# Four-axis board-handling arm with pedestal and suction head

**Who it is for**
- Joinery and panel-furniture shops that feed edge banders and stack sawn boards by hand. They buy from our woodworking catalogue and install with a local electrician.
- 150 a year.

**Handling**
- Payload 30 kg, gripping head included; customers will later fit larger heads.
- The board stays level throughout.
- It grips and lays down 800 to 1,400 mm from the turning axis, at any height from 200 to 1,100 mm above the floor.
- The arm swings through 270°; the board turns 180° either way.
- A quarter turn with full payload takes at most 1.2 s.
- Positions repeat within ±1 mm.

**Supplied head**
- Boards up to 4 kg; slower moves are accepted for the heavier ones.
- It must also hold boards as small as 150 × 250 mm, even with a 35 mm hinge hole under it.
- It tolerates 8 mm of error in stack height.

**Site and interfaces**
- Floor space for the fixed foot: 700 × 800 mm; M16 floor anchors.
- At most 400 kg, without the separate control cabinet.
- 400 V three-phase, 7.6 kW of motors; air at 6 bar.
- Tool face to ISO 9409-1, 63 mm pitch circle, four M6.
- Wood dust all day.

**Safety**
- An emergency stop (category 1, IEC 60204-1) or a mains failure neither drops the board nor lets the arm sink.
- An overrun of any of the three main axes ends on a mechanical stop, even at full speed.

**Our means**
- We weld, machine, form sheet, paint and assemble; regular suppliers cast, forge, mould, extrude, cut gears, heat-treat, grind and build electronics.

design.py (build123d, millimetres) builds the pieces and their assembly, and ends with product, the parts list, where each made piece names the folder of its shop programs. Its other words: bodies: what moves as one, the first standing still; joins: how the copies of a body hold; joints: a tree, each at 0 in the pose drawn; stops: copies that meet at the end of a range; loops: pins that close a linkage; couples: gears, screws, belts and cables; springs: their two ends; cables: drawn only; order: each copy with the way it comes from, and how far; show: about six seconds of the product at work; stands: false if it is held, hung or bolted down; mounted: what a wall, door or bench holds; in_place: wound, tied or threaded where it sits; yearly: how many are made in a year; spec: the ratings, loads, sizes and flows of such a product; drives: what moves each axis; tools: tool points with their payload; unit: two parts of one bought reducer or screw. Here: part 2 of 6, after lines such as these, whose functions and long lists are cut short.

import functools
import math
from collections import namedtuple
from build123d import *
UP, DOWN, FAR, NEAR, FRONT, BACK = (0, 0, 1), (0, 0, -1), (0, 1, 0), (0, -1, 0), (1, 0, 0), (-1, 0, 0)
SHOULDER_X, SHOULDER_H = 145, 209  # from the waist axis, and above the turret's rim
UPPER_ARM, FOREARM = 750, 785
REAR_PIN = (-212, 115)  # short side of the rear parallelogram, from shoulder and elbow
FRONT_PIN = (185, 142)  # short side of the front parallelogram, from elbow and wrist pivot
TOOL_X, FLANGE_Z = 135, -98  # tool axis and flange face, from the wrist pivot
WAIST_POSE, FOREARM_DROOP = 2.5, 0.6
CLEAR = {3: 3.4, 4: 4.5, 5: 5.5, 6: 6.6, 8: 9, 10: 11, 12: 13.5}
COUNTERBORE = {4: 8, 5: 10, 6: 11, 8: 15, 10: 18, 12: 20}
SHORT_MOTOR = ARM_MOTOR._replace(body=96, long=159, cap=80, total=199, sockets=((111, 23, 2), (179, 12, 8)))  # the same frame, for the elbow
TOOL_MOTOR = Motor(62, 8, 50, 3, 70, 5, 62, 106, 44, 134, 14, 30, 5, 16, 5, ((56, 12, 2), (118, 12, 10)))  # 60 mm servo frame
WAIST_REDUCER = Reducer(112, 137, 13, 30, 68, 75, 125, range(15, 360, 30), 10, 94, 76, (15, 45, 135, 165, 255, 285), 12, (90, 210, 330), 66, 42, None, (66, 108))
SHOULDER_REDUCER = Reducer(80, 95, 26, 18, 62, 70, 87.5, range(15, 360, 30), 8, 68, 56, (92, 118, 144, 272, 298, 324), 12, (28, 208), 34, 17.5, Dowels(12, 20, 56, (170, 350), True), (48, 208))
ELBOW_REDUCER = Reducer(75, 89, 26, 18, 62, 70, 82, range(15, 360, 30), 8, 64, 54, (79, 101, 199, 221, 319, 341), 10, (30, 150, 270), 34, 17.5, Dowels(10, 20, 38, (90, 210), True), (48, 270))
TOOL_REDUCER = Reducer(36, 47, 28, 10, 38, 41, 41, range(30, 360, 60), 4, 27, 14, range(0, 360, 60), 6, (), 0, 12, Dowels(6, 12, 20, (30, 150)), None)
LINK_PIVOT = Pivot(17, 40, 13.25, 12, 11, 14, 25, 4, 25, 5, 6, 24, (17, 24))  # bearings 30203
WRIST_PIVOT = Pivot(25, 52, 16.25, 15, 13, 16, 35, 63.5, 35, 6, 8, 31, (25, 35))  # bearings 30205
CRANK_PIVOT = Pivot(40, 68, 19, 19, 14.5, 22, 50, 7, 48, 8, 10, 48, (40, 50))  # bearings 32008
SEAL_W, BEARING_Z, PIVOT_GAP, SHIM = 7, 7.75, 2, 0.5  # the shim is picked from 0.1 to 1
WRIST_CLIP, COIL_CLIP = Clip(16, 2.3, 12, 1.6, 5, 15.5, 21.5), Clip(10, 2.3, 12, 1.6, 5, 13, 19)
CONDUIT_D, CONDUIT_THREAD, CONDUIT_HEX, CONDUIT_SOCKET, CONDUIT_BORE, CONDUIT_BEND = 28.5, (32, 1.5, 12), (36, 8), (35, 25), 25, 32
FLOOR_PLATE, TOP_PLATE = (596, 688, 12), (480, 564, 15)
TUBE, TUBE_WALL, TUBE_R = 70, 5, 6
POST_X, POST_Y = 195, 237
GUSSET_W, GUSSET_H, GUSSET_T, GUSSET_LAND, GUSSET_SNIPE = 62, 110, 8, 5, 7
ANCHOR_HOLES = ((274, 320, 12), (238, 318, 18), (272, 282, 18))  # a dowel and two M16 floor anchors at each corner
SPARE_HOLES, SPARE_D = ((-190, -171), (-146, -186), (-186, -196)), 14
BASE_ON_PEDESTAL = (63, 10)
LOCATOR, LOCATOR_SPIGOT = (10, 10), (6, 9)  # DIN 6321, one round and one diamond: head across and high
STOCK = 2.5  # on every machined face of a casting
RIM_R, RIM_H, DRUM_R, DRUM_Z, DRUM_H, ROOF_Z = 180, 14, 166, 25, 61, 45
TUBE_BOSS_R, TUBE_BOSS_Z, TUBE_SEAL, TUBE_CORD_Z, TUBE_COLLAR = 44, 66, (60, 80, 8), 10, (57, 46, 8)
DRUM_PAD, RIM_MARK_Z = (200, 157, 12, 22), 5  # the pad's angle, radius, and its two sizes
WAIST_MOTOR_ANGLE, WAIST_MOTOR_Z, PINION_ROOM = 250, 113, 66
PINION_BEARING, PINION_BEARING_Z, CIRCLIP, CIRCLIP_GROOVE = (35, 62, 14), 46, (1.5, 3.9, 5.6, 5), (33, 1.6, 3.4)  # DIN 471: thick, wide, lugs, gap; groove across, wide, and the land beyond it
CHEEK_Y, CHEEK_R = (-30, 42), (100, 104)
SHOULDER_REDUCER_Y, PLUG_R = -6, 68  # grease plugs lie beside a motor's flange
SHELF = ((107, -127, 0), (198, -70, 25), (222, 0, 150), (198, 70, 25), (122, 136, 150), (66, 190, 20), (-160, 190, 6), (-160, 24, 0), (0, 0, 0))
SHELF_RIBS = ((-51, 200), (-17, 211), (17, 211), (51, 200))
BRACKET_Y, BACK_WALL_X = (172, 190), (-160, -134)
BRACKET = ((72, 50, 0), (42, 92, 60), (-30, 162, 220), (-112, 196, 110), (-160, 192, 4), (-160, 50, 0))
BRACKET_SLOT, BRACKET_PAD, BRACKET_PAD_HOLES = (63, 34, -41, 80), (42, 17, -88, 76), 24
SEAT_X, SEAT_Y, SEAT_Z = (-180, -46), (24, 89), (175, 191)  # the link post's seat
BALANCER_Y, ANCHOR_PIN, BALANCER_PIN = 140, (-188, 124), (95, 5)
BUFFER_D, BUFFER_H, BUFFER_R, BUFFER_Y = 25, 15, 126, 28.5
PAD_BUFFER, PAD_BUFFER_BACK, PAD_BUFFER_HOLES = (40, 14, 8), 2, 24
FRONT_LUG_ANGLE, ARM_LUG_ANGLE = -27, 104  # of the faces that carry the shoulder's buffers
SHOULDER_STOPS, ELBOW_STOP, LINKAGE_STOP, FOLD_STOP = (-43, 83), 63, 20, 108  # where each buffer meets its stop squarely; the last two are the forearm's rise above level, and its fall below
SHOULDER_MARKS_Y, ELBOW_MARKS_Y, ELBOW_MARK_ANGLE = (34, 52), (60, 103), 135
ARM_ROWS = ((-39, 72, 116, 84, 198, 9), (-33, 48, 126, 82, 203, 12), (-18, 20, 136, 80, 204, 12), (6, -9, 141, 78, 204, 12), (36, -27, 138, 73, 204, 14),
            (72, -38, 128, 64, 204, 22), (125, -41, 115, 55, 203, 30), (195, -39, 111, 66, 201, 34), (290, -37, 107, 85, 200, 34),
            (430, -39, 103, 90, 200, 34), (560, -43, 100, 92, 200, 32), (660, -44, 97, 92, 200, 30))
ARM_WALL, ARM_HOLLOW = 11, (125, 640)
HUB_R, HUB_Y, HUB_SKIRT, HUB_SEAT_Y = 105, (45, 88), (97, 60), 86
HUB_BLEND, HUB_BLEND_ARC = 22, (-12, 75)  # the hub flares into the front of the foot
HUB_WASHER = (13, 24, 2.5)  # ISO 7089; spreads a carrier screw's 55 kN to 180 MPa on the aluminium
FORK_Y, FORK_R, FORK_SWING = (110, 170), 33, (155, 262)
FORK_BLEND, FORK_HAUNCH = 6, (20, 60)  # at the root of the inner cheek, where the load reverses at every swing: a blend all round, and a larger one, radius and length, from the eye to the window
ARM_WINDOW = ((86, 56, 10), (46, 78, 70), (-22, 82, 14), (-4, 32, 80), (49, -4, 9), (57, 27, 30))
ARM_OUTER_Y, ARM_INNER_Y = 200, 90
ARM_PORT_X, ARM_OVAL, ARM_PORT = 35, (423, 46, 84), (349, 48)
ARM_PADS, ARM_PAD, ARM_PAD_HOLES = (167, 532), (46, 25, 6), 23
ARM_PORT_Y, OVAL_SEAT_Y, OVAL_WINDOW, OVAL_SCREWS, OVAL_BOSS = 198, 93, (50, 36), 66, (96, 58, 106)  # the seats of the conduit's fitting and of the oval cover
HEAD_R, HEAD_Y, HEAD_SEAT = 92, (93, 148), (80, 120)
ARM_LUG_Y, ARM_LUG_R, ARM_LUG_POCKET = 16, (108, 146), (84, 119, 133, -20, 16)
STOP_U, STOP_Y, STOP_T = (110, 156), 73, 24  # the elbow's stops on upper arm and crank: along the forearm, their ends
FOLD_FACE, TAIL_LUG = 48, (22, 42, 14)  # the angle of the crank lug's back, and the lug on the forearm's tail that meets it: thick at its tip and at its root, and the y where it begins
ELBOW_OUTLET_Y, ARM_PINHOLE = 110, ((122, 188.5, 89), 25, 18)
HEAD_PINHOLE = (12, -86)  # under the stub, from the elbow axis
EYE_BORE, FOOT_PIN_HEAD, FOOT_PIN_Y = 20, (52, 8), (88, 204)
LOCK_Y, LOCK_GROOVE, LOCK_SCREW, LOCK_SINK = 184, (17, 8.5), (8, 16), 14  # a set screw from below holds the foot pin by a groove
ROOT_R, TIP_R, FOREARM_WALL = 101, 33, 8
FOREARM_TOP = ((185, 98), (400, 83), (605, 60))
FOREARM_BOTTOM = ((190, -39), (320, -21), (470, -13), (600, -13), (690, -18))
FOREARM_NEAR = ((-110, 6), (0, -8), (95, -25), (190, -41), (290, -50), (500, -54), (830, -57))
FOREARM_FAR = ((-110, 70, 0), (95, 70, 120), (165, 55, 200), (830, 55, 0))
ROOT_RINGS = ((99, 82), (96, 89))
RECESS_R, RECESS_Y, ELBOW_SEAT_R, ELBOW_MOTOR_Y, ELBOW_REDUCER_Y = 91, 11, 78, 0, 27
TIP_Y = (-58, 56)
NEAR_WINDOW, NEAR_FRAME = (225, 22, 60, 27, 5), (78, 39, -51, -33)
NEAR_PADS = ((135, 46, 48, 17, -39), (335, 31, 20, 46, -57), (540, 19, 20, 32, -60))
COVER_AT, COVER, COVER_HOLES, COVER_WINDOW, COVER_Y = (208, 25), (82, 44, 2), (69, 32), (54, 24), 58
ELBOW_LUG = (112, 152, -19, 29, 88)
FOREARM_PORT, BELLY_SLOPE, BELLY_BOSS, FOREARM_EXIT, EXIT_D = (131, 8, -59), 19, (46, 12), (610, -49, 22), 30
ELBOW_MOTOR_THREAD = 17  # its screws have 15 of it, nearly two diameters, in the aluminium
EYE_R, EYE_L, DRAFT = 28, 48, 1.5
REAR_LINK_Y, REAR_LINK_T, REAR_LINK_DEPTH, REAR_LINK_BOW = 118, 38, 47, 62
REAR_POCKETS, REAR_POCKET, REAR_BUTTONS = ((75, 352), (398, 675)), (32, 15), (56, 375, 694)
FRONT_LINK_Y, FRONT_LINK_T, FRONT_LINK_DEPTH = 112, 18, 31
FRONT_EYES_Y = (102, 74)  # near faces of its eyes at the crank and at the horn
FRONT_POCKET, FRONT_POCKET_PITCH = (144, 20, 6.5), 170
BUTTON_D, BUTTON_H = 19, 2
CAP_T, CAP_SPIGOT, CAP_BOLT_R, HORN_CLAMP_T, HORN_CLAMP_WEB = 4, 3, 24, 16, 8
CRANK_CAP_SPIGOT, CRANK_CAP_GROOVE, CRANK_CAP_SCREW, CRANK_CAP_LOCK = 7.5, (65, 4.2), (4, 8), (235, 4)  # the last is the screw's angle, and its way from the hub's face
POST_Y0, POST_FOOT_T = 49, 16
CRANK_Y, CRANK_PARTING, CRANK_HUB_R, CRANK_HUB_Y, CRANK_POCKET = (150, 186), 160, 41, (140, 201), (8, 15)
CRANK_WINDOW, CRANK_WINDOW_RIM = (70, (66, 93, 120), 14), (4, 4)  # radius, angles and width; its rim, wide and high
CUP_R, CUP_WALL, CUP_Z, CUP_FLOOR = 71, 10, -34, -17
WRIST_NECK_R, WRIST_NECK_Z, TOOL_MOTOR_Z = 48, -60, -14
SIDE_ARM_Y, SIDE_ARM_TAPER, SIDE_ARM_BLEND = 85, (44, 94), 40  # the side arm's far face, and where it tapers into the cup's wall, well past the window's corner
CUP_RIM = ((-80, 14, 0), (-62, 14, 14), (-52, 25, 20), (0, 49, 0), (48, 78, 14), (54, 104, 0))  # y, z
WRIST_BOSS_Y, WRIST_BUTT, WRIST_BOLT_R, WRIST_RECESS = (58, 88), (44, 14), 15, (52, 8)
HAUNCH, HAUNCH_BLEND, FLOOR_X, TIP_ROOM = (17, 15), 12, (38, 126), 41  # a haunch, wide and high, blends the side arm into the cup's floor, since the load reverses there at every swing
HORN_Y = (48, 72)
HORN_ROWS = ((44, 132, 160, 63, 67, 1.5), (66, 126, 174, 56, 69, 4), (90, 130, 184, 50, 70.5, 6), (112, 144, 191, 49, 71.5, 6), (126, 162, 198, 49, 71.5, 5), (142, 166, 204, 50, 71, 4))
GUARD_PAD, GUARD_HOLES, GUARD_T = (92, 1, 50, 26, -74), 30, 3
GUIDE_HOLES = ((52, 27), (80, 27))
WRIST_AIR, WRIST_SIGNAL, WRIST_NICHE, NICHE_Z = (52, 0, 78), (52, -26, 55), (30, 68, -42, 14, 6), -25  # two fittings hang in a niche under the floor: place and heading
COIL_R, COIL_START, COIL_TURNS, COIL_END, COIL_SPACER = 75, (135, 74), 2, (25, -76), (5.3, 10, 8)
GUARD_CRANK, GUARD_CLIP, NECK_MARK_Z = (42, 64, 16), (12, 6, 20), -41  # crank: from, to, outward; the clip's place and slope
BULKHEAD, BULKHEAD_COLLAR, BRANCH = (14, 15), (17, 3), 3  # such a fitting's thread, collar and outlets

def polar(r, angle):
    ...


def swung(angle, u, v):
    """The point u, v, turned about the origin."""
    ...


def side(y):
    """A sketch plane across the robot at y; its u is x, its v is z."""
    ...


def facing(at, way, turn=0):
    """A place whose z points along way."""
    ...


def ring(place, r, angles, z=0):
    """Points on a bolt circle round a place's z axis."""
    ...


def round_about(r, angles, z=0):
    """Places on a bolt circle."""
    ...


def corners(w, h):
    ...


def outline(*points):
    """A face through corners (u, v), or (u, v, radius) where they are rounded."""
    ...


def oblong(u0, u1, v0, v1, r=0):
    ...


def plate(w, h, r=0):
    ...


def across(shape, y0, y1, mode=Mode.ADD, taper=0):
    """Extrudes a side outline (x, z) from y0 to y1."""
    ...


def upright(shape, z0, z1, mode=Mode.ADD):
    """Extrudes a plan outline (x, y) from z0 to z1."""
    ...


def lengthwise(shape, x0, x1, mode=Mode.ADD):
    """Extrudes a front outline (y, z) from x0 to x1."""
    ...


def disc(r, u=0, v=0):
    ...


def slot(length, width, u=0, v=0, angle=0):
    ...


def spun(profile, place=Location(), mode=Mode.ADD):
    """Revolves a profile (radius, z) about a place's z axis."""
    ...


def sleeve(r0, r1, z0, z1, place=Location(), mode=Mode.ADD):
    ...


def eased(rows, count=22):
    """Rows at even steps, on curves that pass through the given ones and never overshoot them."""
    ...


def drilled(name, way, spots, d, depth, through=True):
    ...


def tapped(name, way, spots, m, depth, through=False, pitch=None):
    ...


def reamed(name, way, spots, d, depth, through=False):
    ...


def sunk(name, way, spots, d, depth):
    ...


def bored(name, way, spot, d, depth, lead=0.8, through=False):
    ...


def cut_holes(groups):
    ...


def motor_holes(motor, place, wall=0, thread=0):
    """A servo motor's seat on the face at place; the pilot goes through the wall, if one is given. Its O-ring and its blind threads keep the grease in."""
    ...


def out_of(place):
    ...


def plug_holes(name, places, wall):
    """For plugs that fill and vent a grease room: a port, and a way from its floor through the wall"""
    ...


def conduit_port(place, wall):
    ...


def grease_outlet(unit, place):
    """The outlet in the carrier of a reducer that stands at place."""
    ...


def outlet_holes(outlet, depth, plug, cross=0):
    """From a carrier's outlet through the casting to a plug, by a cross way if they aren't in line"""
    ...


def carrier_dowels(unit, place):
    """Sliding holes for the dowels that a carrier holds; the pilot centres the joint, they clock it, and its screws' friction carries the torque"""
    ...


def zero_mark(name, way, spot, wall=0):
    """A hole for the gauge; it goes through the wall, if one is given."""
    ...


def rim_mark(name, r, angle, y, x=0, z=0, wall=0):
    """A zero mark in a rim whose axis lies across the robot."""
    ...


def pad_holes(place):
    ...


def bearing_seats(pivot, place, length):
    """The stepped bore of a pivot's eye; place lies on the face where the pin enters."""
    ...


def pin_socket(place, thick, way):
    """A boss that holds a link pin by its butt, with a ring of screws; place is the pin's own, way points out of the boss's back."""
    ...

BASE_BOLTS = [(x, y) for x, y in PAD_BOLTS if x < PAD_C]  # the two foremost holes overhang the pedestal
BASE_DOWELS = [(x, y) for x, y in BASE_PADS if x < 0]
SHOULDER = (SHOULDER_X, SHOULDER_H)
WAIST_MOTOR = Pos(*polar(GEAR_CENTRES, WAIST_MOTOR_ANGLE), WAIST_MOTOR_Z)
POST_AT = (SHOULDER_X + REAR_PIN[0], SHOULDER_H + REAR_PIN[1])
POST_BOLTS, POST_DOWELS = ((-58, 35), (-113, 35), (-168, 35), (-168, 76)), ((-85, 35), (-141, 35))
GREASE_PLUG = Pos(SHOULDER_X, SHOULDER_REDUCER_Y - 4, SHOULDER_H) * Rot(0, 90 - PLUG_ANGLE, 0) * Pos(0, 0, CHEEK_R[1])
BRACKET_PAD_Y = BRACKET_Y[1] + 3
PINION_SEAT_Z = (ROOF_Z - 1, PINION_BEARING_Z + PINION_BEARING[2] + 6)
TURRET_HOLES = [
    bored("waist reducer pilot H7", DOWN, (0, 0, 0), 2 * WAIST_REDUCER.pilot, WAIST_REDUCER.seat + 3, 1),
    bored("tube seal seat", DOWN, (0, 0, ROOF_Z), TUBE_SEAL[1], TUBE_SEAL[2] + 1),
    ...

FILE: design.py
@functools.cache
def turret_casting():
    motor_x, motor_y, _ = WAIST_MOTOR.position
    cheek = facing((SHOULDER_X, 0, SHOULDER_H), FAR)
    with BuildPart() as web:  # the curved web that props the cheek from the front
        spun([(186, DRUM_H - 4), (207, DRUM_H - 4), (210, 112, 60), (232, 165), (186, 165)])
        lengthwise(outline((-72, DRUM_H - 4), (66, DRUM_H - 4), (40, 100, 30), (40, 165), (-28, 165), (-28, 120, 30)), 100, 240, Mode.INTERSECT)
    with BuildPart() as turret:
        spun([(0, 0), (RIM_R, 0), (RIM_R, RIM_H, 5), (DRUM_R, DRUM_Z, 8), (DRUM_R, DRUM_H, 4), (TUBE_BOSS_R + 3, DRUM_H), (TUBE_BOSS_R, TUBE_BOSS_Z), (0, TUBE_BOSS_Z)])
        upright(outline(*SHELF), ROOF_Z + 1, DRUM_H)
        for y, reach in SHELF_RIBS:
            across(outline((150, 8), (reach - 36, 8), (reach, ROOF_Z + 2), (150, ROOF_Z + 2)), y - 8, y + 8)
        # the shoulder's cheek
        spun([(0, CHEEK_Y[0]), (CHEEK_R[0], CHEEK_Y[0], 4), (CHEEK_R[1], 8, 60), (CHEEK_R[1], CHEEK_Y[1]), (0, CHEEK_Y[1])], cheek)
        add(web.part)
        across(outline((46, DRUM_H - 1), (195, DRUM_H - 1), (195, 150), (46, 200)), -12, 16)
        across(slot(42, 17, 66, 96, 90), -12, 16, Mode.SUBTRACT)
        lengthwise(outline((-62, DRUM_H - 1), (62, DRUM_H - 1), (30, 88, 40), (24, 120), (-22, 120), (-28, 88, 40)), 112, 128)
        across(Pos(*SHOULDER) * Rot(0, 0, FRONT_LUG_ANGLE) * outline((90, 0), (142, 0, 3), (142, -20, 4), (90, -42)), 12, CHEEK_Y[1] - 1)  # front stop
        inner, outer = (tuple((Pos(*SHOULDER) * Rot(0, 0, ARM_LUG_ANGLE - SHOULDER_STOPS[0]) * Pos(r, BUFFER_H)).position)[:2] for r in (96, 142))
        across(outline((outer[0], 200), (inner[0], 200), inner, (*outer, 2)), 12, CHEEK_Y[1] - 1)  # rear stop, square to its buffer
        upright(Rot(0, 0, DRUM_PAD[0]) * Pos(DRUM_PAD[1], 0) * plate(*DRUM_PAD[2:], 2), DRUM_H - 4, DRUM_H + 2)
        spun([(0, -8), (11, -8), (9, 0), (0, 0)], GREASE_PLUG)
        # the waist motor's seat, with four ears
        spun([(0, DRUM_H - 1), (50, DRUM_H - 1), (46, DRUM_H + 5), (46, 92), (54, 103), (54, WAIST_MOTOR_Z), (0, WAIST_MOTOR_Z)], Pos(motor_x, motor_y))
        for angle in range(45, 360, 90):
            ear = Pos(motor_x, motor_y) * Rot(0, 0, angle) * (side(-11) * outline((40, 80), (75, 91, 4), (75, WAIST_MOTOR_Z), (40, WAIST_MOTOR_Z)))
            extrude(ear, 22, dir=(*polar(1, angle + 90), 0))
        # the link post's seat, its wall, and the bridge to the cheek
        upright(oblong(*SEAT_X, *SEAT_Y, 5), SEAT_Z[0] - 10, SEAT_Z[1])
        across(outline((-57, DRUM_H - 1), (-57, SEAT_Z[0]), (BACK_WALL_X[0], SEAT_Z[0]), (BACK_WALL_X[0], DRUM_H - 1)), 44, 62)
        across(oblong(-100, -70, 128, 160, 6), 44, 62, Mode.SUBTRACT)
        across(outline((50, 218), (14, 203, 60), (-50, SEAT_Z[1] - 3), (-60, SEAT_Z[0] - 6), (-20, SEAT_Z[0] - 6), (56, 160)), SEAT_Y[0] + 2, CHEEK_Y[1] - 2)
        # the balancer's bracket and back wall
        across(outline(*BRACKET), *BRACKET_Y)
        upright(oblong(*BACK_WALL_X, 46, BRACKET_Y[1] - 1), DRUM_H - 1, SEAT_Z[1] - 1)
        lengthwise(oblong(BALANCER_Y - 31, BALANCER_Y + 31, 90, 170, 10), BACK_WALL_X[0] - 1, BACK_WALL_X[1] + 1, Mode.SUBTRACT)
        across(slot(*BRACKET_SLOT), BRACKET_Y[0] - 1, BRACKET_Y[1], Mode.SUBTRACT)
        across(slot(*BRACKET_PAD, 90), BRACKET_Y[1] - 1, BRACKET_PAD_Y)
        # grease room of the waist gears
        spun([(0, -1), (WAIST_REDUCER.pilot - STOCK, -1), (WAIST_REDUCER.pilot - STOCK, ROOF_Z, 2), (0, ROOF_Z)], mode=Mode.SUBTRACT)
        cored, room, (low, high) = PINION_BEARING[1] / 2 - STOCK, PINION_ROOM / 2, PINION_SEAT_Z  # the cone between them is the bearing's lead-in
        spun([(0, low), (cored, low), (cored, high - 2 * (room - cored)), (room, high), (room, WAIST_MOTOR_Z), (0, WAIST_MOTOR_Z)], Pos(motor_x, motor_y), Mode.SUBTRACT)
    return turret.part


def make_turret():
    with BuildPart() as turret:
        add(turret_casting())
        cut_holes(TURRET_HOLES)
    return turret.part


# ================================================================ upper arm
SHOULDER_CARRIER = facing((0, SHOULDER_REDUCER_Y, 0), FAR)
SHOULDER_HUB_Y = SHOULDER_REDUCER_Y + SHOULDER_REDUCER.length
ELBOW_HUB_Y = ELBOW_REDUCER_Y + ELBOW_REDUCER.length
ELBOW_CARRIER = facing((0, ELBOW_REDUCER_Y, UPPER_ARM), FAR)
SHOULDER_BOLTS = [(x, z) for x, _, z in ring(SHOULDER_CARRIER, SHOULDER_REDUCER.hub_ring, SHOULDER_REDUCER.hub_bolts)]
ELBOW_BOLTS = [(x, z) for x, _, z in ring(ELBOW_CARRIER, ELBOW_REDUCER.hub_ring, ELBOW_REDUCER.hub_bolts)]
REAR_BUFFER = Pos(0, BUFFER_Y, 0) * Rot(0, -ARM_LUG_ANGLE, 0) * Pos(BUFFER_R, 0, 0)
SHOULDER_OUTLET, ELBOW_OUTLET = grease_outlet(SHOULDER_REDUCER, SHOULDER_CARRIER), grease_outlet(ELBOW_REDUCER, ELBOW_CARRIER)
SHOULDER_DRAIN, ELBOW_DRAIN = SHOULDER_OUTLET * Pos(0, 0, HUB_Y[1] - SHOULDER_HUB_Y), Pos(0, ELBOW_OUTLET_Y, UPPER_ARM + HEAD_R)
LOCK_MOUTH = Vector(BALANCER_PIN[0], LOCK_Y, ARM_ROWS[0][0])
ARM_PORT_FACE, OVAL_FACE = facing((ARM_PORT_X, ARM_PORT_Y, ARM_PORT[0]), FAR), facing((ARM_PORT_X, OVAL_SEAT_Y, ARM_OVAL[0]), NEAR)
OVAL_SEAT, OVAL_SPOTS = OVAL_FACE * slot(ARM_OVAL[2], ARM_OVAL[1], angle=90), [(0, k * OVAL_SCREWS / 2) for k in (-1, 1)]
ARM_HOLES = [
    bored("hub skirt", NEAR, (0, HUB_Y[0], 0), 2 * HUB_SKIRT[0], HUB_SKIRT[1] - HUB_Y[0], 0),
    bored("shoulder carrier pilot H7", NEAR, (0, HUB_SKIRT[1], 0), 2 * SHOULDER_REDUCER.hub, SHOULDER_HUB_Y - HUB_SKIRT[1]),
    bored("elbow carrier pilot H7", NEAR, (0, HEAD_Y[0], UPPER_ARM), 2 * ELBOW_REDUCER.hub, ELBOW_HUB_Y - HEAD_Y[0]),
    drilled("shoulder carrier screws", NEAR, [(x, SHOULDER_HUB_Y, z) for x, z in SHOULDER_BOLTS], CLEAR[12], HUB_Y[1] - SHOULDER_HUB_Y),
    drilled("elbow carrier screws", NEAR, [(x, ELBOW_HUB_Y, z) for x, z in ELBOW_BOLTS], CLEAR[10], HEAD_SEAT[1] - ELBOW_HUB_Y),
    sunk("spot faces", FAR, [(x, HUB_Y[1], z) for x, z in SHOULDER_BOLTS], HUB_WASHER[1] + 0.5, HUB_Y[1] - HUB_SEAT_Y),
    carrier_dowels(SHOULDER_REDUCER, SHOULDER_CARRIER),
    carrier_dowels(ELBOW_REDUCER, ELBOW_CARRIER),
    *outlet_holes(SHOULDER_OUTLET, 12, SHOULDER_DRAIN),
    *outlet_holes(ELBOW_OUTLET, ELBOW_OUTLET_Y - ELBOW_HUB_Y, ELBOW_DRAIN, HEAD_R - ELBOW_REDUCER.outlet[0]),
    rim_mark("zero mark", HUB_R + 0.5, 0, SHOULDER_MARKS_Y[1], wall=HUB_R - HUB_SKIRT[0]),
    rim_mark("zero mark", HEAD_R, ELBOW_MARK_ANGLE, ELBOW_MARKS_Y[1], z=UPPER_ARM),
    drilled("pinhole", out_of(Rot(0, 0, ARM_PINHOLE[1]) * Rot(0, 90 - ARM_PINHOLE[2], 0)), [ARM_PINHOLE[0]], 5, 10, False),
    drilled("way to the lock screw", DOWN, [tuple(LOCK_MOUTH)], CLEAR[LOCK_SCREW[0]], LOCK_SINK, False),
    tapped("lock screw", DOWN, [tuple(LOCK_MOUTH + (0, 0, LOCK_SINK))], LOCK_SCREW[0], BALANCER_PIN[1] - LOCK_GROOVE[0] / 2 - LOCK_MOUTH.Z - LOCK_SINK, True),
    bored("stub seat H7", FAR, (0, HEAD_Y[1], UPPER_ARM), 2 * HEAD_SEAT[0], HEAD_Y[1] - HEAD_SEAT[1]),
    bored("balancer pin's head", FAR, (BALANCER_PIN[0], FOOT_PIN_Y[1] + 0.5, BALANCER_PIN[1]), FOOT_PIN_HEAD[0] + 1, FOOT_PIN_HEAD[1] + 0.5, 0),
    reamed("balancer pin", FAR, [(BALANCER_PIN[0], FOOT_PIN_Y[1] - FOOT_PIN_HEAD[1], BALANCER_PIN[1])], EYE_BORE, FOOT_PIN_Y[1] - FOOT_PIN_HEAD[1] - FOOT_PIN_Y[0] + 1),
    tapped("conduit clamps", FAR, [(ARM_PORT_X + dx, ARM_OUTER_Y + ARM_PAD[2], z) for z in ARM_PADS for dx in (-ARM_PAD_HOLES / 2, ARM_PAD_HOLES / 2)], 6, 10.5),
    bored("seat of the conduit's fitting", FAR, (ARM_PORT_X, ARM_OUTER_Y + 0.5, ARM_PORT[0]), ARM_PORT[1], ARM_OUTER_Y + 0.5 - ARM_PORT_Y, 0),
    conduit_port(ARM_PORT_FACE, ARM_WALL),
    tapped("oval cover", NEAR, [tuple((OVAL_FACE * Pos(at)).position) for at in OVAL_SPOTS], 5, OVAL_BOSS[2] - OVAL_SEAT_Y, True),
    drilled("pinhole", FAR, [(HEAD_PINHOLE[0], HEAD_Y[1], UPPER_ARM + HEAD_PINHOLE[1])], 5, 5, False),
    tapped("cable clamp", FAR, [(x, ARM_OUTER_Y + 0.5, z) for x, z in ((6, 454), (-10, 429))], 6, ARM_WALL + 2, True),
    tapped("buffer", tuple(Plane(REAR_BUFFER).z_dir), [tuple(REAR_BUFFER.position)], 6, 12),
]


def arm_loft(rows, wall=0):
    sections = []
    for z, x0, x1, y0, y1, r in rows:
        x0, x1, y0, y1 = x0 + wall, x1 - wall, y0 + wall, y1 - wall
        sections.append(Plane.XY.offset(z) * outline((x0, y0, 7), (x1, y0, 7), (x1, y1, max(r - wall, 7)), (x0 + 6, y1, 9)))
    return Solid.make_loft([s.outer_wire() for s in sections])


@functools.cache
def upper_arm_casting():
    rows = eased(ARM_ROWS, 30)
    pin = Vector(*BALANCER_PIN)
    (u0, v0), (u1, v1) = (polar(1, a) for a in FORK_SWING)
    apex = pin - Vector(u0 + u1, v0 + v1).normalized() * (FORK_R / math.sin(math.radians(FORK_SWING[1] - FORK_SWING[0]) / 2))
    with BuildPart() as head:  # the elbow's head, which flares out of the arm's back
        with BuildSketch(side(HEAD_Y[0])):
            with BuildLine():
                crown = CenterArc((0, UPPER_ARM), HEAD_R, 0, 205)
                flare = Spline(crown @ 1, (-30, 540), tangents=(crown % 1, (0.14, -1)))
                Polyline(flare @ 1, (HEAD_R, 540), crown @ 0)
            make_face()
        extrude(amount=HEAD_Y[1] - HEAD_Y[0], dir=FAR)
        fillet(head.faces().sort_by(Axis.Y)[-1].edges().filter_by(lambda e: e.center().Z > 541), 5)
        across(oblong(-25, 110, 520, ARM_HOLLOW[1] + 8), HEAD_Y[0] - 1, HEAD_Y[1] + 1, Mode.SUBTRACT)
    with BuildPart() as flare:
        r, y = HUB_R + 0.2, HUB_Y[1] - 5
        spun([(HUB_R - 5, y - HUB_BLEND), (r, y - HUB_BLEND), (r, y, HUB_BLEND), (r + HUB_BLEND, y), (r + HUB_BLEND - 4, HUB_Y[1] - 1), (HUB_R - 5, HUB_Y[1] - 1)], facing((0, 0, 0), FAR))
        across(outline((0, 0), *[polar(300, a) for a in HUB_BLEND_ARC]), 0, HUB_Y[1], Mode.INTERSECT)
    with BuildPart() as eye:  # room for the balancer's eye
        across(disc(FORK_R), *FORK_Y)
        fillet(eye.faces().sort_by(Axis.Y)[0].edges(), FORK_BLEND)
    with BuildPart() as haunch:  # x runs along the fork's roof, from the balancer's pin
        (r, length), cheek, roof = FORK_HAUNCH, FORK_Y[0], -FORK_R
        lengthwise(outline((cheek, roof + r + 1), (cheek, roof, r), (cheek + r + 1, roof), (cheek + r + 1, roof - 1), (cheek - 1, roof - 1), (cheek - 1, roof + r + 1)), 0, length)
        add(eye.part, mode=Mode.SUBTRACT)
    with BuildPart() as fork:  # the room in which the balancer swings
        across(outline((apex.X, apex.Y, FORK_R), (apex.X + 260 * u0, apex.Y + 260 * v0), (-150, -150), (apex.X + 200 * u1, apex.Y + 200 * v1)), *FORK_Y)
        fillet(fork.faces().sort_by(Axis.Y)[0].edges(), FORK_BLEND)
        add(Pos(pin.X, 0, pin.Y) * Rot(0, -FORK_SWING[0], 0) * haunch.part, mode=Mode.SUBTRACT)
    with BuildPart() as arm:
        add(arm_loft(rows))
        across(outline((-50, 562), (12, 671), (-50, 671)), HEAD_Y[1] - 1, ARM_OUTER_Y + 5, Mode.SUBTRACT)  # room for the crank's rear arm
        add(head.part)
        spun([(0, HUB_Y[0]), (HUB_R, HUB_Y[0]), (HUB_R + 1, HUB_Y[1], 6), (0, HUB_Y[1])], facing((0, 0, 0), FAR))
        add(flare.part)
        # the stop lug overhangs the turret's cheek: its back carries a buffer, and its front meets the turret's
        nose = [swung(FRONT_LUG_ANGLE + SHOULDER_STOPS[1], r, BUFFER_H) for r in (100, 141)]
        across(outline(polar(100, ARM_LUG_ANGLE), (*polar(ARM_LUG_R[1], ARM_LUG_ANGLE), 3), (*polar(ARM_LUG_R[1], ARM_LUG_POCKET[0] - 6), 8), (*nose[1], 3), nose[0]), ARM_LUG_Y, 80)
        across(disc(ARM_LUG_R[0]), ARM_LUG_Y, HUB_Y[0], Mode.SUBTRACT)
        across(Rot(0, 0, ARM_LUG_POCKET[0]) * oblong(*ARM_LUG_POCKET[1:], 4), ARM_LUG_Y, ARM_LUG_Y + 18, Mode.SUBTRACT)
        face = ELBOW_LUG[2] - PAD_BUFFER[2]  # the elbow's stop lies under the whole of the forearm's buffer
        across(Pos(0, UPPER_ARM) * Rot(0, 0, -FOREARM_DROOP - ELBOW_STOP) * oblong(*STOP_U, face - STOP_T, face, 3), STOP_Y, ARM_INNER_Y + 8)
        for z in ARM_PADS:
            across(slot(ARM_PAD[0], ARM_PAD[1], ARM_PORT_X, z), ARM_OUTER_Y - 5, ARM_OUTER_Y + ARM_PAD[2])
        # the fork for the balancer, and the window through which the carrier's screws are reached
        add(fork.part, mode=Mode.SUBTRACT)
        across(outline((20, -45), (150, -45), (150, -8), (110, -24, 20), (60, -20)), HUB_Y[1] + 0.5, FORK_Y[1] - 1, Mode.SUBTRACT)  # the fork's inner cheek is the shorter
        across(outline(*ARM_WINDOW), HUB_Y[1], ARM_OUTER_Y + 10, Mode.SUBTRACT)
        lengthwise(disc(18, BALANCER_Y, 32), 105, 150, Mode.SUBTRACT)
        # the hollow and its openings
        add(arm_loft(eased([(ARM_HOLLOW[0], *ARM_ROWS[6][1:]), *ARM_ROWS[7:-1], (ARM_HOLLOW[1], *ARM_ROWS[-1][1:])], 14), ARM_WALL)
            - Solid.extrude(side(HEAD_Y[1] - 1 - ARM_WALL) * outline((-50, 540), (24.5, 671), (-50, 671)), (0, 80, 0)), mode=Mode.SUBTRACT)
        upright(disc(22, 20, BALANCER_Y), 40, ARM_HOLLOW[0] + 5, Mode.SUBTRACT)  # core print
        extrude(OVAL_FACE * slot(*OVAL_BOSS[:2], angle=90), OVAL_SEAT_Y - OVAL_BOSS[2])
        across(slot(*OVAL_WINDOW, ARM_PORT_X, ARM_OVAL[0], 90), ARM_INNER_Y - 10, ARM_INNER_Y + 20, Mode.SUBTRACT)
        across(disc(CONDUIT_BORE / 2, ARM_PORT_X, ARM_PORT[0]), ARM_OUTER_Y - 20, ARM_OUTER_Y + 10, Mode.SUBTRACT)
    return arm.part


def make_upper_arm():
    with BuildPart() as arm:
        add(upper_arm_casting())
        extrude(OVAL_SEAT, 10, mode=Mode.SUBTRACT)
        cut_holes(ARM_HOLES)
    return arm.part


# ================================================================ forearm
ELBOW_MOTOR = facing((0, ELBOW_MOTOR_Y, 0), NEAR)
ELBOW_CASE = facing((0, ELBOW_REDUCER_Y, 0), FAR)
ELBOW_FLANGE_Y, ROOT_WALL = ELBOW_REDUCER_Y + ELBOW_REDUCER.seat, ELBOW_REDUCER_Y - 2 - ELBOW_MOTOR_Y
ELBOW_PLUGS = [ELBOW_MOTOR * at for at in round_about(PLUG_R, (180, 270))]
BELLY_PORT = Pos(*FOREARM_PORT) * Rot(0, 180 - BELLY_SLOPE, 0)
WRIST_EYE = facing((FOREARM, TIP_Y[1], 0), NEAR)
PAD_U, PAD_Y = (ELBOW_LUG[0] + ELBOW_LUG[1]) / 2, ELBOW_LUG[4] - PAD_BUFFER[1] / 2
ELBOW_BUFFER = facing((PAD_U, PAD_Y, ELBOW_LUG[2]), DOWN)
TAIL = Rot(0, -FOLD_FACE - FOLD_STOP, 0)
TAIL_BUFFER = TAIL * facing((PAD_U, PAD_Y, PAD_BUFFER[2]), DOWN)
FOREARM_HOLES = [
    bored("elbow reducer flange", FAR, (0, ROOT_RINGS[1][1], 0), 2 * ELBOW_REDUCER.flange + 2, ROOT_RINGS[1][1] - ELBOW_FLANGE_Y),
    bored("elbow reducer pilot H7", FAR, (0, ELBOW_FLANGE_Y, 0), 2 * ELBOW_REDUCER.pilot, ELBOW_REDUCER.seat + 2, 1),
    tapped("elbow reducer screws", FAR, ring(ELBOW_CASE, ELBOW_REDUCER.ring, ELBOW_REDUCER.bolts, ELBOW_REDUCER.seat), 8, 19),
    *motor_holes(SHORT_MOTOR, ELBOW_MOTOR, ROOT_WALL, ELBOW_MOTOR_THREAD),
    conduit_port(BELLY_PORT, BELLY_BOSS[1]),
    *plug_holes("grease plugs", ELBOW_PLUGS, ROOT_WALL),
    *bearing_seats(WRIST_PIVOT, WRIST_EYE, TIP_Y[1] - TIP_Y[0]),
    tapped("cover", FAR, [(COVER_AT[0] + u, COVER_Y, COVER_AT[1] + v) for u, v in corners(*COVER_HOLES)], 4, COVER_Y - 47, True),
    tapped("root clamp", NEAR, [(NEAR_PADS[0][0] + 9 * k, NEAR_PADS[0][4], NEAR_PADS[0][1] - 3 * k) for k in (-1, 1)], 5, 8),
    tapped("conduit clamp", NEAR, [(NEAR_PADS[2][0], NEAR_PADS[2][4], NEAR_PADS[2][1] + dz) for dz in (-9.5, 9.5)], 5, 8),
    pad_holes(ELBOW_BUFFER),
    pad_holes(TAIL_BUFFER),
    rim_mark("zero mark", ROOT_R, ELBOW_MARK_ANGLE, ELBOW_MARKS_Y[0]),
]


def forearm_plan(wall=0):
    """The forearm from above: its root is cranked toward the upper arm."""
    near = [Vector(x, y + wall) for x, y in FOREARM_NEAR]
    far = outline((-110, -100), (830, -100), *[(x, y - wall, r) for x, y, r in FOREARM_FAR[::-1]])
    edge = Edge.make_spline(near)
    return (far & Face(Wire([edge, *Wire.make_polygon([near[-1], (830, 100), (-110, 100), near[0]], close=False).edges()]))).faces()[0]

def forearm_side(wall=0):
    """The forearm from the side: a crowned back and an arched belly between the root and the tip."""
    with BuildSketch() as view:
        with BuildLine():
            root = CenterArc((0, 0), ROOT_R - wall, 90, 203)
            tip = CenterArc((FOREARM, 0), TIP_R - wall, -103, 183)
            Spline(root @ 0, *[(x, z - wall) for x, z in FOREARM_TOP], tip @ 1, tangents=(-(root % 0), -(tip % 1)))
            Spline(root @ 1, *[(x, z + wall) for x, z in FOREARM_BOTTOM], tip @ 0, tangents=(root % 1, tip % 0))
        make_face()
    return view.sketch.face()


@functools.cache
def forearm_casting():
    with BuildPart() as room:
        across(forearm_side(FOREARM_WALL), -70, 90)
        upright(forearm_plan(FOREARM_WALL), -120, 120, Mode.INTERSECT)
        across(disc(ROOT_R + 4), -70, 90, Mode.SUBTRACT)
        across(disc(TIP_R + 14, FOREARM), -70, 90, Mode.SUBTRACT)
    with BuildPart() as tail:  # the lug that ends the fold
        (tip, root, start), face, end = TAIL_LUG, PAD_BUFFER[2], ELBOW_LUG[1] + 1
        across(outline((ELBOW_SEAT_R - 6, face), (end, face, 1), (end, face + tip, 4), (ELBOW_SEAT_R - 6, face + root)), start, ELBOW_LUG[4])
        upright(outline((0, start), (ROOT_R - 8, start), (end, PAD_Y - 2 * PAD_BUFFER[1]), (end, ELBOW_LUG[4]), (0, ELBOW_LUG[4])), 0, 100, Mode.INTERSECT)
    with BuildPart() as arm:
        across(forearm_side(), -70, 90)
        upright(forearm_plan(), -120, 120, Mode.INTERSECT)
        fillet(arm.edges().filter_by(lambda e: abs((e % 0.5).Y) < 0.9 and not (e.geom_type == GeomType.LINE and abs((e % 0.5).Z) > 0.99)), 4)
        spun([(0, 60), (ROOT_RINGS[0][0] - 3, 60), (ROOT_RINGS[0][0] - 3, 70), (ROOT_RINGS[0][0] - 1, ROOT_RINGS[0][1] - 4), (ROOT_RINGS[0][0] - 1, ROOT_RINGS[0][1]), (ROOT_RINGS[1][0], ROOT_RINGS[0][1]), ROOT_RINGS[1], (0, ROOT_RINGS[1][1])], facing((0, 0, 0), FAR))
        across(disc(TIP_R + 0.5, FOREARM), *TIP_Y)
        spun([(0, -TIP_R - 5), (11, -TIP_R - 5), (14, 4 - TIP_R), (0, 4 - TIP_R)], Pos(FOREARM, 0, 0))  # the wrist's zero pad
        for u, v, wide, high, y in NEAR_PADS:
            across(oblong(u - wide / 2, u + wide / 2, v - high / 2, v + high / 2, 3), y, y + 13)
        across(Pos(*COVER_AT) * oblong(-COVER[0] / 2, COVER[0] / 2, -COVER[1] / 2, COVER[1] / 2, 4), 50, COVER_Y)
        x0, x1, z0, z1, y = ELBOW_LUG
        across(oblong(x0, x1, z0, z1, 2), 52, y)
        across(oblong(x0 + 8, x1 - 9, z0 + 15, z1 - 8, 3), 72, y, Mode.SUBTRACT)
        add(TAIL * tail.part)
        add(room.part, mode=Mode.SUBTRACT)
        sleeve(0, BELLY_BOSS[0] / 2, -BELLY_BOSS[1], 0, BELLY_PORT)
        across(disc(ELBOW_SEAT_R + 3), ELBOW_MOTOR_Y, RECESS_Y)
        spun([(0, -60), (RECESS_R + 1, -60), (RECESS_R, RECESS_Y, 3), (ELBOW_SEAT_R + 1, RECESS_Y, 2), (ELBOW_SEAT_R, ELBOW_MOTOR_Y), (0, ELBOW_MOTOR_Y)], facing((0, 0, 0), FAR), Mode.SUBTRACT)  # the motor's recess and seat
        across(Pos(*NEAR_WINDOW[:2]) * plate(*NEAR_FRAME[:2], 5), *NEAR_FRAME[2:])
        across(Pos(*NEAR_WINDOW[:2]) * plate(*NEAR_WINDOW[2:]), -60, -20, Mode.SUBTRACT)
        across(Pos(*COVER_AT) * oblong(-COVER_WINDOW[0] / 2, COVER_WINDOW[0] / 2, -COVER_WINDOW[1] / 2, COVER_WINDOW[1] / 2, 6), 35, COVER_Y, Mode.SUBTRACT)
        sleeve(0, CONDUIT_BORE / 2, -BELLY_BOSS[1] - 2, 2, BELLY_PORT, Mode.SUBTRACT)
        across(disc(EXIT_D / 2, *FOREARM_EXIT[::2]), -65, -40, Mode.SUBTRACT)
    return arm.part


def make_forearm():
    with BuildPart() as arm:
        add(forearm_casting())
        cut_holes(FOREARM_HOLES)
    return arm.part


# ================================================================ levelling linkage
REAR_EYE_Y = (REAR_LINK_Y - EYE_L / 2, REAR_LINK_Y + EYE_L / 2)
REAR_EYES = (facing((0, REAR_EYE_Y[0], 0), FAR), facing((0, REAR_EYE_Y[1], UPPER_ARM), NEAR))
FRONT_EYES = (facing((0, FRONT_EYES_Y[0] + EYE_L, 0), NEAR), facing((FOREARM, FRONT_EYES_Y[1], 0), FAR))
BOW_R = (UPPER_ARM ** 2 / 4 + REAR_LINK_BOW ** 2) / (2 * REAR_LINK_BOW)
REAR_LINK_HOLES = [holes for eye in REAR_EYES for holes in (
    *bearing_seats(LINK_PIVOT, eye, EYE_L),
    tapped("cap screws", tuple(round(v) for v in Plane(eye).z_dir), ring(eye, CAP_BOLT_R, range(0, 360, 60), EYE_L), 3, 7))]
FRONT_LINK_HOLES = [holes for eye in FRONT_EYES for holes in bearing_seats(LINK_PIVOT, eye, EYE_L)]


def on_bow(z):
    return BOW_R - REAR_LINK_BOW - math.sqrt(BOW_R ** 2 - (z - UPPER_ARM / 2) ** 2), z


def bowed_slot(z0, z1, width):
    with BuildSketch() as band:
        SlotArc(Edge.make_three_point_arc(on_bow(z0), on_bow((z0 + z1) / 2), on_bow(z1)), width)
    return band.sketch.face()


def drafted(shape, parting, y0, y1):
    """A cast shape that leans in from the parting on both sides."""
    across(shape, parting, y0, taper=DRAFT)
    across(shape, parting, y1, taper=DRAFT)


def cast_pocket(shape, y_face, y_floor):
    """A drafted pocket with a rounded floor."""
    with BuildPart() as pocket:
        across(shape, y_face, y_floor, taper=3)
        fillet(pocket.faces().sort_by(Axis.Y)[-1 if y_floor > y_face else 0].edges(), 2.5)
    add(pocket.part, mode=Mode.SUBTRACT)


@functools.cache
def rear_link_casting():
    near, far = REAR_LINK_Y - REAR_LINK_T / 2, REAR_LINK_Y + REAR_LINK_T / 2
    with BuildPart() as link:
        drafted(bowed_slot(0, UPPER_ARM, REAR_LINK_DEPTH), REAR_LINK_Y, near, far)
        for z in (0, UPPER_ARM):
            drafted(disc(EYE_R + 0.6, 0, z), REAR_LINK_Y, *REAR_EYE_Y)
        for face, inward in ((near, 1), (far, -1)):
            for z0, z1 in REAR_POCKETS:
                cast_pocket(bowed_slot(z0 + REAR_POCKET[0] / 2, z1 - REAR_POCKET[0] / 2, REAR_POCKET[0]), face, face + inward * REAR_POCKET[1])
            for z in REAR_BUTTONS:
                across(disc(BUTTON_D / 2, *on_bow(z)), face, face - inward * BUTTON_H, taper=15)
    return link.part


def make_rear_link():
    with BuildPart() as link:
        add(rear_link_casting())
        cut_holes(REAR_LINK_HOLES)
    return link.part


@functools.cache
def front_link_casting():
    near, far, half = FRONT_LINK_Y - FRONT_LINK_T / 2, FRONT_LINK_Y + FRONT_LINK_T / 2, FRONT_LINK_DEPTH / 2
    flare = [(0, EYE_R - 2), (50, half, 90), (FOREARM - 34, half, 40), (FOREARM, EYE_R - 8)]
    with BuildPart() as link:
        drafted(outline(*flare, *[(p[0], -p[1], *p[2:]) for p in flare[::-1]]), FRONT_LINK_Y, near, far)
        for x, y in zip((0, FOREARM), FRONT_EYES_Y):
            drafted(disc(EYE_R + 0.6, x), FRONT_LINK_Y, y, y + EYE_L)
        for k in (-1.5, -0.5, 0.5, 1.5):
            for face, inward in ((near, 1), (far, -1)):
                cast_pocket(slot(*FRONT_POCKET[:2], FOREARM / 2 + k * FRONT_POCKET_PITCH), face, face + inward * FRONT_POCKET[2])
        for k in range(-2, 3):
            across(disc(BUTTON_D / 2, FOREARM / 2 + k * (FRONT_POCKET_PITCH + (abs(k) == 2))), far, far + BUTTON_H, taper=15)
    return link.part


def make_front_link():
    with BuildPart() as link:
        add(front_link_casting())
        cut_holes(FRONT_LINK_HOLES)
    return link.part


CRANK_EYE = facing((0, CRANK_HUB_Y[0], 0), FAR)
CRANK_PINS = (facing((REAR_PIN[0], REAR_EYE_Y[1], REAR_PIN[1]), NEAR), facing((FRONT_PIN[0], FRONT_EYES_Y[0] + EYE_L, FRONT_PIN[1]), NEAR))
CRANK_CLAMP = ((154, 137), (138, 127))
# A lug reaches between two of the forearm's. It stops the forearm 17 degrees before the front parallelogram would fold flat, and 5 before it would meet the tool's motor
CRANK_STOP_V, CRANK_STOP_LEAN = ELBOW_LUG[3] + PAD_BUFFER[2], (CRANK_PARTING - PAD_Y) * math.tan(math.radians(DRAFT))
CRANK_BUFFER = Rot(0, -LINKAGE_STOP, 0) * Pos(PAD_U, PAD_Y, CRANK_STOP_V) * Rot(180 - DRAFT, 0, 0)
CRANK_LOCK = Rot(0, -CRANK_CAP_LOCK[0], 0) * facing((0, CRANK_HUB_Y[1] - CRANK_CAP_LOCK[1], 0), FRONT)
CRANK_HOLES = [
    *bearing_seats(CRANK_PIVOT, CRANK_EYE, CRANK_HUB_Y[1] - CRANK_HUB_Y[0]),
    bored("room for the front link's eye", NEAR, (FRONT_PIN[0], CRANK_Y[0], FRONT_PIN[1]), 2 * EYE_R + 4, CRANK_PINS[1].position.Y + PIVOT_GAP - CRANK_Y[0], 0),
    *[holes for pin in CRANK_PINS for holes in pin_socket(pin, CRANK_Y[1] - pin.position.Y - PIVOT_GAP, FAR)],
    tapped("conduit clamp", FAR, [(x, CRANK_Y[1], z) for x, z in CRANK_CLAMP], 6, 10),
    pad_holes(CRANK_BUFFER),
    tapped("cap's set screw", out_of(CRANK_LOCK), [tuple((CRANK_LOCK * Pos(0, 0, CRANK_HUB_R)).position)], CRANK_CAP_SCREW[0], CRANK_HUB_R - CRANK_PIVOT.od / 2 + 0.5, True),
]


def crank_web(inset):
    """The crank's three hollow flanks."""
    with BuildSketch() as web:
        with BuildLine():
            top = ThreePointArc((-203 - inset / 3, 139 - inset), (-25, 96 - inset), (172 + inset / 2, 161 - inset))
            front = ThreePointArc((197 - inset / 2, 126 + inset), (105 - inset * 0.7, 68 + inset * 0.7), (30 - inset, -18 + inset / 2))
            rear = ThreePointArc((-28 + inset * 0.7, -20 + inset * 0.7), (-120 + inset / 2, 53 + inset * 0.85), (-221 + inset / 3, 96 + inset))
            Line(top @ 1, front @ 0)
            Line(front @ 1, rear @ 0)
            Line(rear @ 1, top @ 0)
        make_face()
    return web.sketch.face()


def crank_window(rim=0):
    r, angles, wide = CRANK_WINDOW
    with BuildSketch() as window:
        SlotArc(Edge.make_three_point_arc(*[polar(r, a) for a in angles]), wide + 2 * rim)
    return window.sketch.face()


@functools.cache
def crank_casting():
    rim, deep = CRANK_POCKET
    with BuildSketch() as pocket:
        add(crank_web(rim))
        with Locations(REAR_PIN, FRONT_PIN):
            Circle(EYE_R + 5, mode=Mode.SUBTRACT)
        with Locations((152, 137)):
            Rectangle(51, 21, rotation=32, mode=Mode.SUBTRACT)  # pad for the conduit clamp
        Circle(CRANK_HUB_R + 7, mode=Mode.SUBTRACT)
        fillet(pocket.vertices(), 3)
    root, (inner, outer) = CRANK_STOP_V - CRANK_STOP_LEAN, STOP_U
    lug = [swung(LINKAGE_STOP, inner - 6, root), swung(LINKAGE_STOP, outer + 1, root), swung(FOLD_FACE, outer + 3, CRANK_STOP_LEAN), swung(FOLD_FACE, inner - 4, CRANK_STOP_LEAN)]
    with BuildPart() as crank:
        drafted(crank_web(0), CRANK_PARTING, *CRANK_Y)
        drafted(disc(CRANK_HUB_R + 0.8), CRANK_PARTING, *CRANK_HUB_Y)
        for pin in CRANK_PINS:
            drafted(disc(EYE_R + 0.6, pin.position.X, pin.position.Z), CRANK_PARTING, min(pin.position.Y + PIVOT_GAP, CRANK_Y[0]), CRANK_Y[1])
        across(outline(*[(*corner, 5) for corner in lug]), CRANK_PARTING, STOP_Y, taper=DRAFT)
        across(pocket.sketch.faces().sort_by(SortBy.AREA)[-1], CRANK_Y[1] - deep, CRANK_Y[1] + 1, Mode.SUBTRACT, -2)
        across(crank_window(CRANK_WINDOW_RIM[0] + 1), CRANK_Y[1] - deep, CRANK_Y[1] - deep + CRANK_WINDOW_RIM[1], taper=10)
        across(crank_window(), CRANK_Y[1] - deep - CRANK_WINDOW_RIM[1], CRANK_Y[1], Mode.SUBTRACT, -3)
    return crank.part


def make_bell_crank():
    with BuildPart() as crank:
        add(crank_casting())
        cut_holes(CRANK_HOLES)
    return crank.part


POST_DROP = POST_AT[1] - SEAT_Z[1]
POST_PIN = facing((0, REAR_EYE_Y[0], 0), FAR)
POST_FACE_Y = REAR_EYE_Y[0] - PIVOT_GAP
POST_HOLES = [
    bored("cap seat", NEAR, (0, POST_Y0, 0), LINK_PIVOT.od, CAP_SPIGOT + 1),
    *pin_socket(POST_PIN, POST_FACE_Y - POST_Y0 - CAP_SPIGOT - 1, NEAR),
    drilled("foot screws", DOWN, [(x - POST_AT[0], y, -POST_DROP) for x, y in POST_BOLTS], CLEAR[10], POST_FOOT_T + 1),
    reamed("dowels", DOWN, [(x - POST_AT[0], y, -POST_DROP) for x, y in POST_DOWELS], 8.02, POST_FOOT_T + 1, True),
    sunk("spot faces", UP, [(x - POST_AT[0], y, POST_FOOT_T + 1 - POST_DROP) for x, y in POST_BOLTS], COUNTERBORE[10], 1),
]


@functools.cache
def post_casting():
    foot = POST_FOOT_T + 1 - POST_DROP
    with BuildPart() as post:
        upright(oblong(SEAT_X[0] - POST_AT[0], SEAT_X[1] - POST_AT[0], SEAT_Y[0], SEAT_Y[1], 5), -POST_DROP, foot)
        across(outline((18, -10), (8, -70, 200), (4, foot - 1), (-84, foot - 1), (-62, -50, 160), (-20, 10)), POST_Y0, POST_FACE_Y - 4)
        fillet(post.edges().filter_by(lambda e: abs(e.center().Z - foot) < 0.01 and POST_Y0 < e.center().Y < POST_FACE_Y - 5 and -90 < e.center().X < 10 and abs((e % 0).Y) > 0.9), 4)
        across(disc(EYE_R), POST_Y0, POST_FACE_Y)
        for face, floor in ((POST_Y0, POST_Y0 + 13), (POST_FACE_Y - 4, POST_FACE_Y - 22)):
            across(outline((6, -36, 3), (-3, foot + 6, 3), (-24, foot + 6, 3), (-14, -36, 3)), face, floor, Mode.SUBTRACT)
            across(outline((-25, -36, 3), (-34, foot + 6, 3), (-66, foot + 6, 3)), face, floor, Mode.SUBTRACT)
    return post.part


def make_link_post():
    with BuildPart() as post:
        add(post_casting())
        cut_holes(POST_HOLES)
    return post.part


# ================================================================ wrist
TOOL_MOTOR_AT = Pos(TOOL_X, 0, TOOL_MOTOR_Z)
TOOL_CASE = facing((TOOL_X, 0, WRIST_NECK_Z + TOOL_REDUCER.seat), DOWN)
WRIST_PIN = facing((0, TIP_Y[1], 0), NEAR)
HORN_PIN = facing((FRONT_PIN[0], FRONT_EYES_Y[1], FRONT_PIN[1]), FAR)
WRIST_SOCKET = WRIST_BUTT[1] - PIVOT_GAP
WRIST_RECESS_Y = WRIST_BOSS_Y[1] - WRIST_RECESS[1]
SIDE_PADS = ((108, CUP_R + 3), (62, SIDE_ARM_Y - 1))  # x, and the y of each one's face
COIL_CLIP_FACE = Pos(TOOL_X, 0, CUP_Z) * Rot(0, 0, COIL_START[0]) * facing((COIL_START[1], 0, 0), DOWN, 0)
WRIST_HOLES = [
    bored("tool reducer pilot H7", DOWN, (TOOL_X, 0, WRIST_NECK_Z), 2 * TOOL_REDUCER.pilot, TOOL_REDUCER.seat + 2),
    bored("motor pilot H7", DOWN, (TOOL_X, 0, WRIST_NECK_Z + TOOL_REDUCER.seat + 2), TOOL_MOTOR.pilot, TOOL_MOTOR_Z - WRIST_NECK_Z - TOOL_REDUCER.seat - 2, 0, True),
    tapped("tool reducer screws", DOWN, ring(TOOL_CASE, TOOL_REDUCER.ring, TOOL_REDUCER.bolts, TOOL_REDUCER.seat), 4, 12),
    tapped("the coil's fittings", DOWN, [(x, y, NICHE_Z) for x, y, _ in (WRIST_AIR, WRIST_SIGNAL)], BULKHEAD[0], CUP_FLOOR - NICHE_Z, True, 1),
    tapped("the coil's clip", DOWN, ring(COIL_CLIP_FACE, COIL_CLIP.reach, [0]), COIL_CLIP.screw, 10),
    zero_mark("zero mark", NEAR, (TOOL_X, -WRIST_NECK_R, NECK_MARK_Z)),
    tapped("motor screws", UP, ring(TOOL_MOTOR_AT, TOOL_MOTOR.circle / 2, range(45, 360, 90)), 5, 10),
    bored("wrist pin socket H7", NEAR, (0, WRIST_BOSS_Y[0], 0), WRIST_BUTT[0], WRIST_SOCKET),
    bored("cap seat", FAR, (0, WRIST_BOSS_Y[1], 0), *WRIST_RECESS),
    drilled("wrist pin screws", FAR, [(x, WRIST_RECESS_Y, z) for x, _, z in ring(WRIST_PIN, WRIST_BOLT_R, range(30, 360, 60))], CLEAR[5], WRIST_RECESS_Y - WRIST_BOSS_Y[0] - WRIST_SOCKET),
    bored("horn cap seat", NEAR, (FRONT_PIN[0], HORN_Y[0], FRONT_PIN[1]), LINK_PIVOT.od, CAP_SPIGOT + 1),
    *pin_socket(HORN_PIN, HORN_Y[1] - HORN_Y[0] - CAP_SPIGOT - 1, NEAR),
    tapped("cable guard", NEAR, [(GUARD_PAD[0] + k * GUARD_HOLES / 2, GUARD_PAD[4], GUARD_PAD[1]) for k in (-1, 1)], 5, CUP_WALL - CUP_R - GUARD_PAD[4], True),
    tapped("cable guide", UP, [(x, y, CUP_FLOOR) for x, y in GUIDE_HOLES], 4, 9),
    tapped("far clamps", FAR, [(x, y, z) for x, y in SIDE_PADS for z in (-12, -24)], 4, 7),
    tapped("near clamp", (*polar(1, -61), 0), [(TOOL_X + polar(CUP_R + 4, -61)[0], polar(CUP_R + 4, -61)[1], z) for z in (1, -11)], 4, 7),
]


@functools.cache
def wrist_casting():
    inner, face, (x0, x1), toe, top = CUP_R - CUP_WALL, WRIST_BOSS_Y[0], FLOOR_X, WRIST_BOSS_Y[0] - HAUNCH[0], CUP_FLOOR + HAUNCH[1]
    with BuildPart() as haunch:
        lengthwise(outline((toe - 10, CUP_Z), (face + 1, CUP_Z), (face + 1, top + 10), (face, top + 10), (face, top, HAUNCH_BLEND), (toe, CUP_FLOOR, HAUNCH_BLEND), (toe - 10, CUP_FLOOR)), x0 - HAUNCH_BLEND, x1)
        upright(outline((0, 0), (x0, 0), (x0, face, HAUNCH_BLEND), (0, face)), CUP_Z, top + 10, Mode.SUBTRACT)
        spun([(0, 0), (TIP_ROOM, 0), (TIP_ROOM, face, HAUNCH_BLEND), (0, face)], facing((0, 0, 0), FAR, 180), Mode.SUBTRACT)  # room for the forearm's tip
    with BuildPart() as wrist:
        upright(outline((0, -CUP_R), (TOOL_X + CUP_R, -CUP_R, CUP_R), (TOOL_X + CUP_R, CUP_R, CUP_R), (0, CUP_R)), CUP_Z, 125)
        fillet(wrist.edges().group_by(Axis.Z)[0].filter_by(lambda e: e.center().X > 1), 4)
        upright(outline((-1, -inner), (TOOL_X + inner, -inner, inner), (TOOL_X + inner, inner, inner), (TOOL_X - 1, inner), (x1, face), (-1, face)), CUP_FLOOR, 126, Mode.SUBTRACT)
        thick, thin = SIDE_ARM_TAPER
        upright(outline((0, inner), (thin + 6, inner), (thin + 6, CUP_R), (thin, CUP_R, SIDE_ARM_BLEND), (thick, SIDE_ARM_Y, SIDE_ARM_BLEND), (0, SIDE_ARM_Y)), CUP_Z, 125)  # the side arm, which carries all of the load to the pivot
        lengthwise(outline(*CUP_RIM, (54, 130), (-80, 130)), -1, 220, Mode.SUBTRACT)
        across(outline((-1, 30), (34, 40, 120), (100, 76, 160), (140, 116), (150, 104), (220, 104), (220, 130), (-1, 130)), -80, WRIST_BOSS_Y[1], Mode.SUBTRACT)  # the strut's back
        across(outline((-1, -40), (x0, -40), (x0, -14, 6), (64, -14, 8), (64, 40), (-1, 40)), -80, face, Mode.SUBTRACT)  # room for the forearm's tip
        add(haunch.part)
        upright(oblong(*WRIST_NICHE), CUP_Z, NICHE_Z, Mode.SUBTRACT)
        across(outline((116, 54, 5), (120, -2, 4), (50, -2, 6), (46, 15, 6)), toe, WRIST_BOSS_Y[1], Mode.SUBTRACT)  # the strut's window
        spun([(0, WRIST_BOSS_Y[0]), (TIP_R, WRIST_BOSS_Y[0]), (TIP_R, WRIST_BOSS_Y[1]), (0, WRIST_BOSS_Y[1])], facing((0, 0, 0), FAR))
        spun([(0, WRIST_NECK_Z), (WRIST_NECK_R, WRIST_NECK_Z), (WRIST_NECK_R, CUP_Z - 0.5, 4), (WRIST_NECK_R + 5, CUP_Z - 0.5), (WRIST_NECK_R + 5, CUP_Z + 2), (42, CUP_FLOOR - 1), (42, TOOL_MOTOR_Z), (0, TOOL_MOTOR_Z)], Pos(TOOL_X, 0, 0))
        add(Solid.make_loft([(Plane.XY.offset(z) * oblong(x0, x1, y0, y1, r)).outer_wire() for z, x0, x1, y0, y1, r in eased(HORN_ROWS, 12)]))
        across(disc(EYE_R, *FRONT_PIN), *HORN_Y)
        across(disc(EYE_R + 3, *FRONT_PIN), 30, HORN_Y[0], Mode.SUBTRACT)  # room for the cap
        x, z, w, h, y = GUARD_PAD
        across(oblong(x - w / 2, x + w / 2, z - h / 2, z + h / 2 - 2, 3), y, -inner - 1)
        for x, y in SIDE_PADS:
            across(slot(24, 12, x, -18, 90), CUP_R - 4, y)
        extrude(Pos(TOOL_X, 0, -5) * Rot(0, 0, -61) * Plane.YZ.offset(CUP_R - 3).location * slot(24, 12, angle=90), 7)
    return wrist.part


def make_wrist():
    with BuildPart() as wrist:
        add(wrist_casting())
        cut_holes(WRIST_HOLES)
    return wrist.part


# ================================================================ pedestal
PEDESTAL_POSTS = corners(2 * POST_X, 2 * POST_Y)
FLOOR_HOLES = [(sx * x, sy * y, d) for x, y, d in ANCHOR_HOLES for sx in (-1, 1) for sy in (-1, 1)]
TOP_PLATE_HOLES = [
    tapped("robot's foot bolts", UP, [(x + BASE_ON_PEDESTAL[0], y + BASE_ON_PEDESTAL[1], TOP_PLATE[2]) for x, y in BASE_BOLTS], 12, TOP_PLATE[2], True),
    reamed("robot's dowels", UP, [(x + BASE_ON_PEDESTAL[0], y + BASE_ON_PEDESTAL[1], TOP_PLATE[2]) for x, y in BASE_DOWELS], LOCATOR_SPIGOT[0], TOP_PLATE[2], True),
    drilled("cable clamp", UP, [(x, y, TOP_PLATE[2]) for x, y in SPARE_HOLES], SPARE_D, TOP_PLATE[2]),
]
GUSSET = ((GUSSET_SNIPE, 0), (GUSSET_W, 0), (GUSSET_W, GUSSET_LAND), (GUSSET_LAND, GUSSET_H), (0, GUSSET_H), (0, GUSSET_SNIPE))


def make_floor_plate():
    with BuildPart() as floor:
        upright(plate(*FLOOR_PLATE[:2], 3), 0, FLOOR_PLATE[2])
        for x, y, d in FLOOR_HOLES:
            upright(disc(d / 2, x, y), 0, FLOOR_PLATE[2], Mode.SUBTRACT)
    return floor.part


def make_top_plate():
    with BuildPart() as top:
        upright(plate(*TOP_PLATE[:2], 3), 0, TOP_PLATE[2])
        cut_holes(TOP_PLATE_HOLES)
    return top.part


def vent(length):
    return [drilled("vent for welding", NEAR, [(0, -TUBE / 2, length / 2)], 6, TUBE_WALL)]
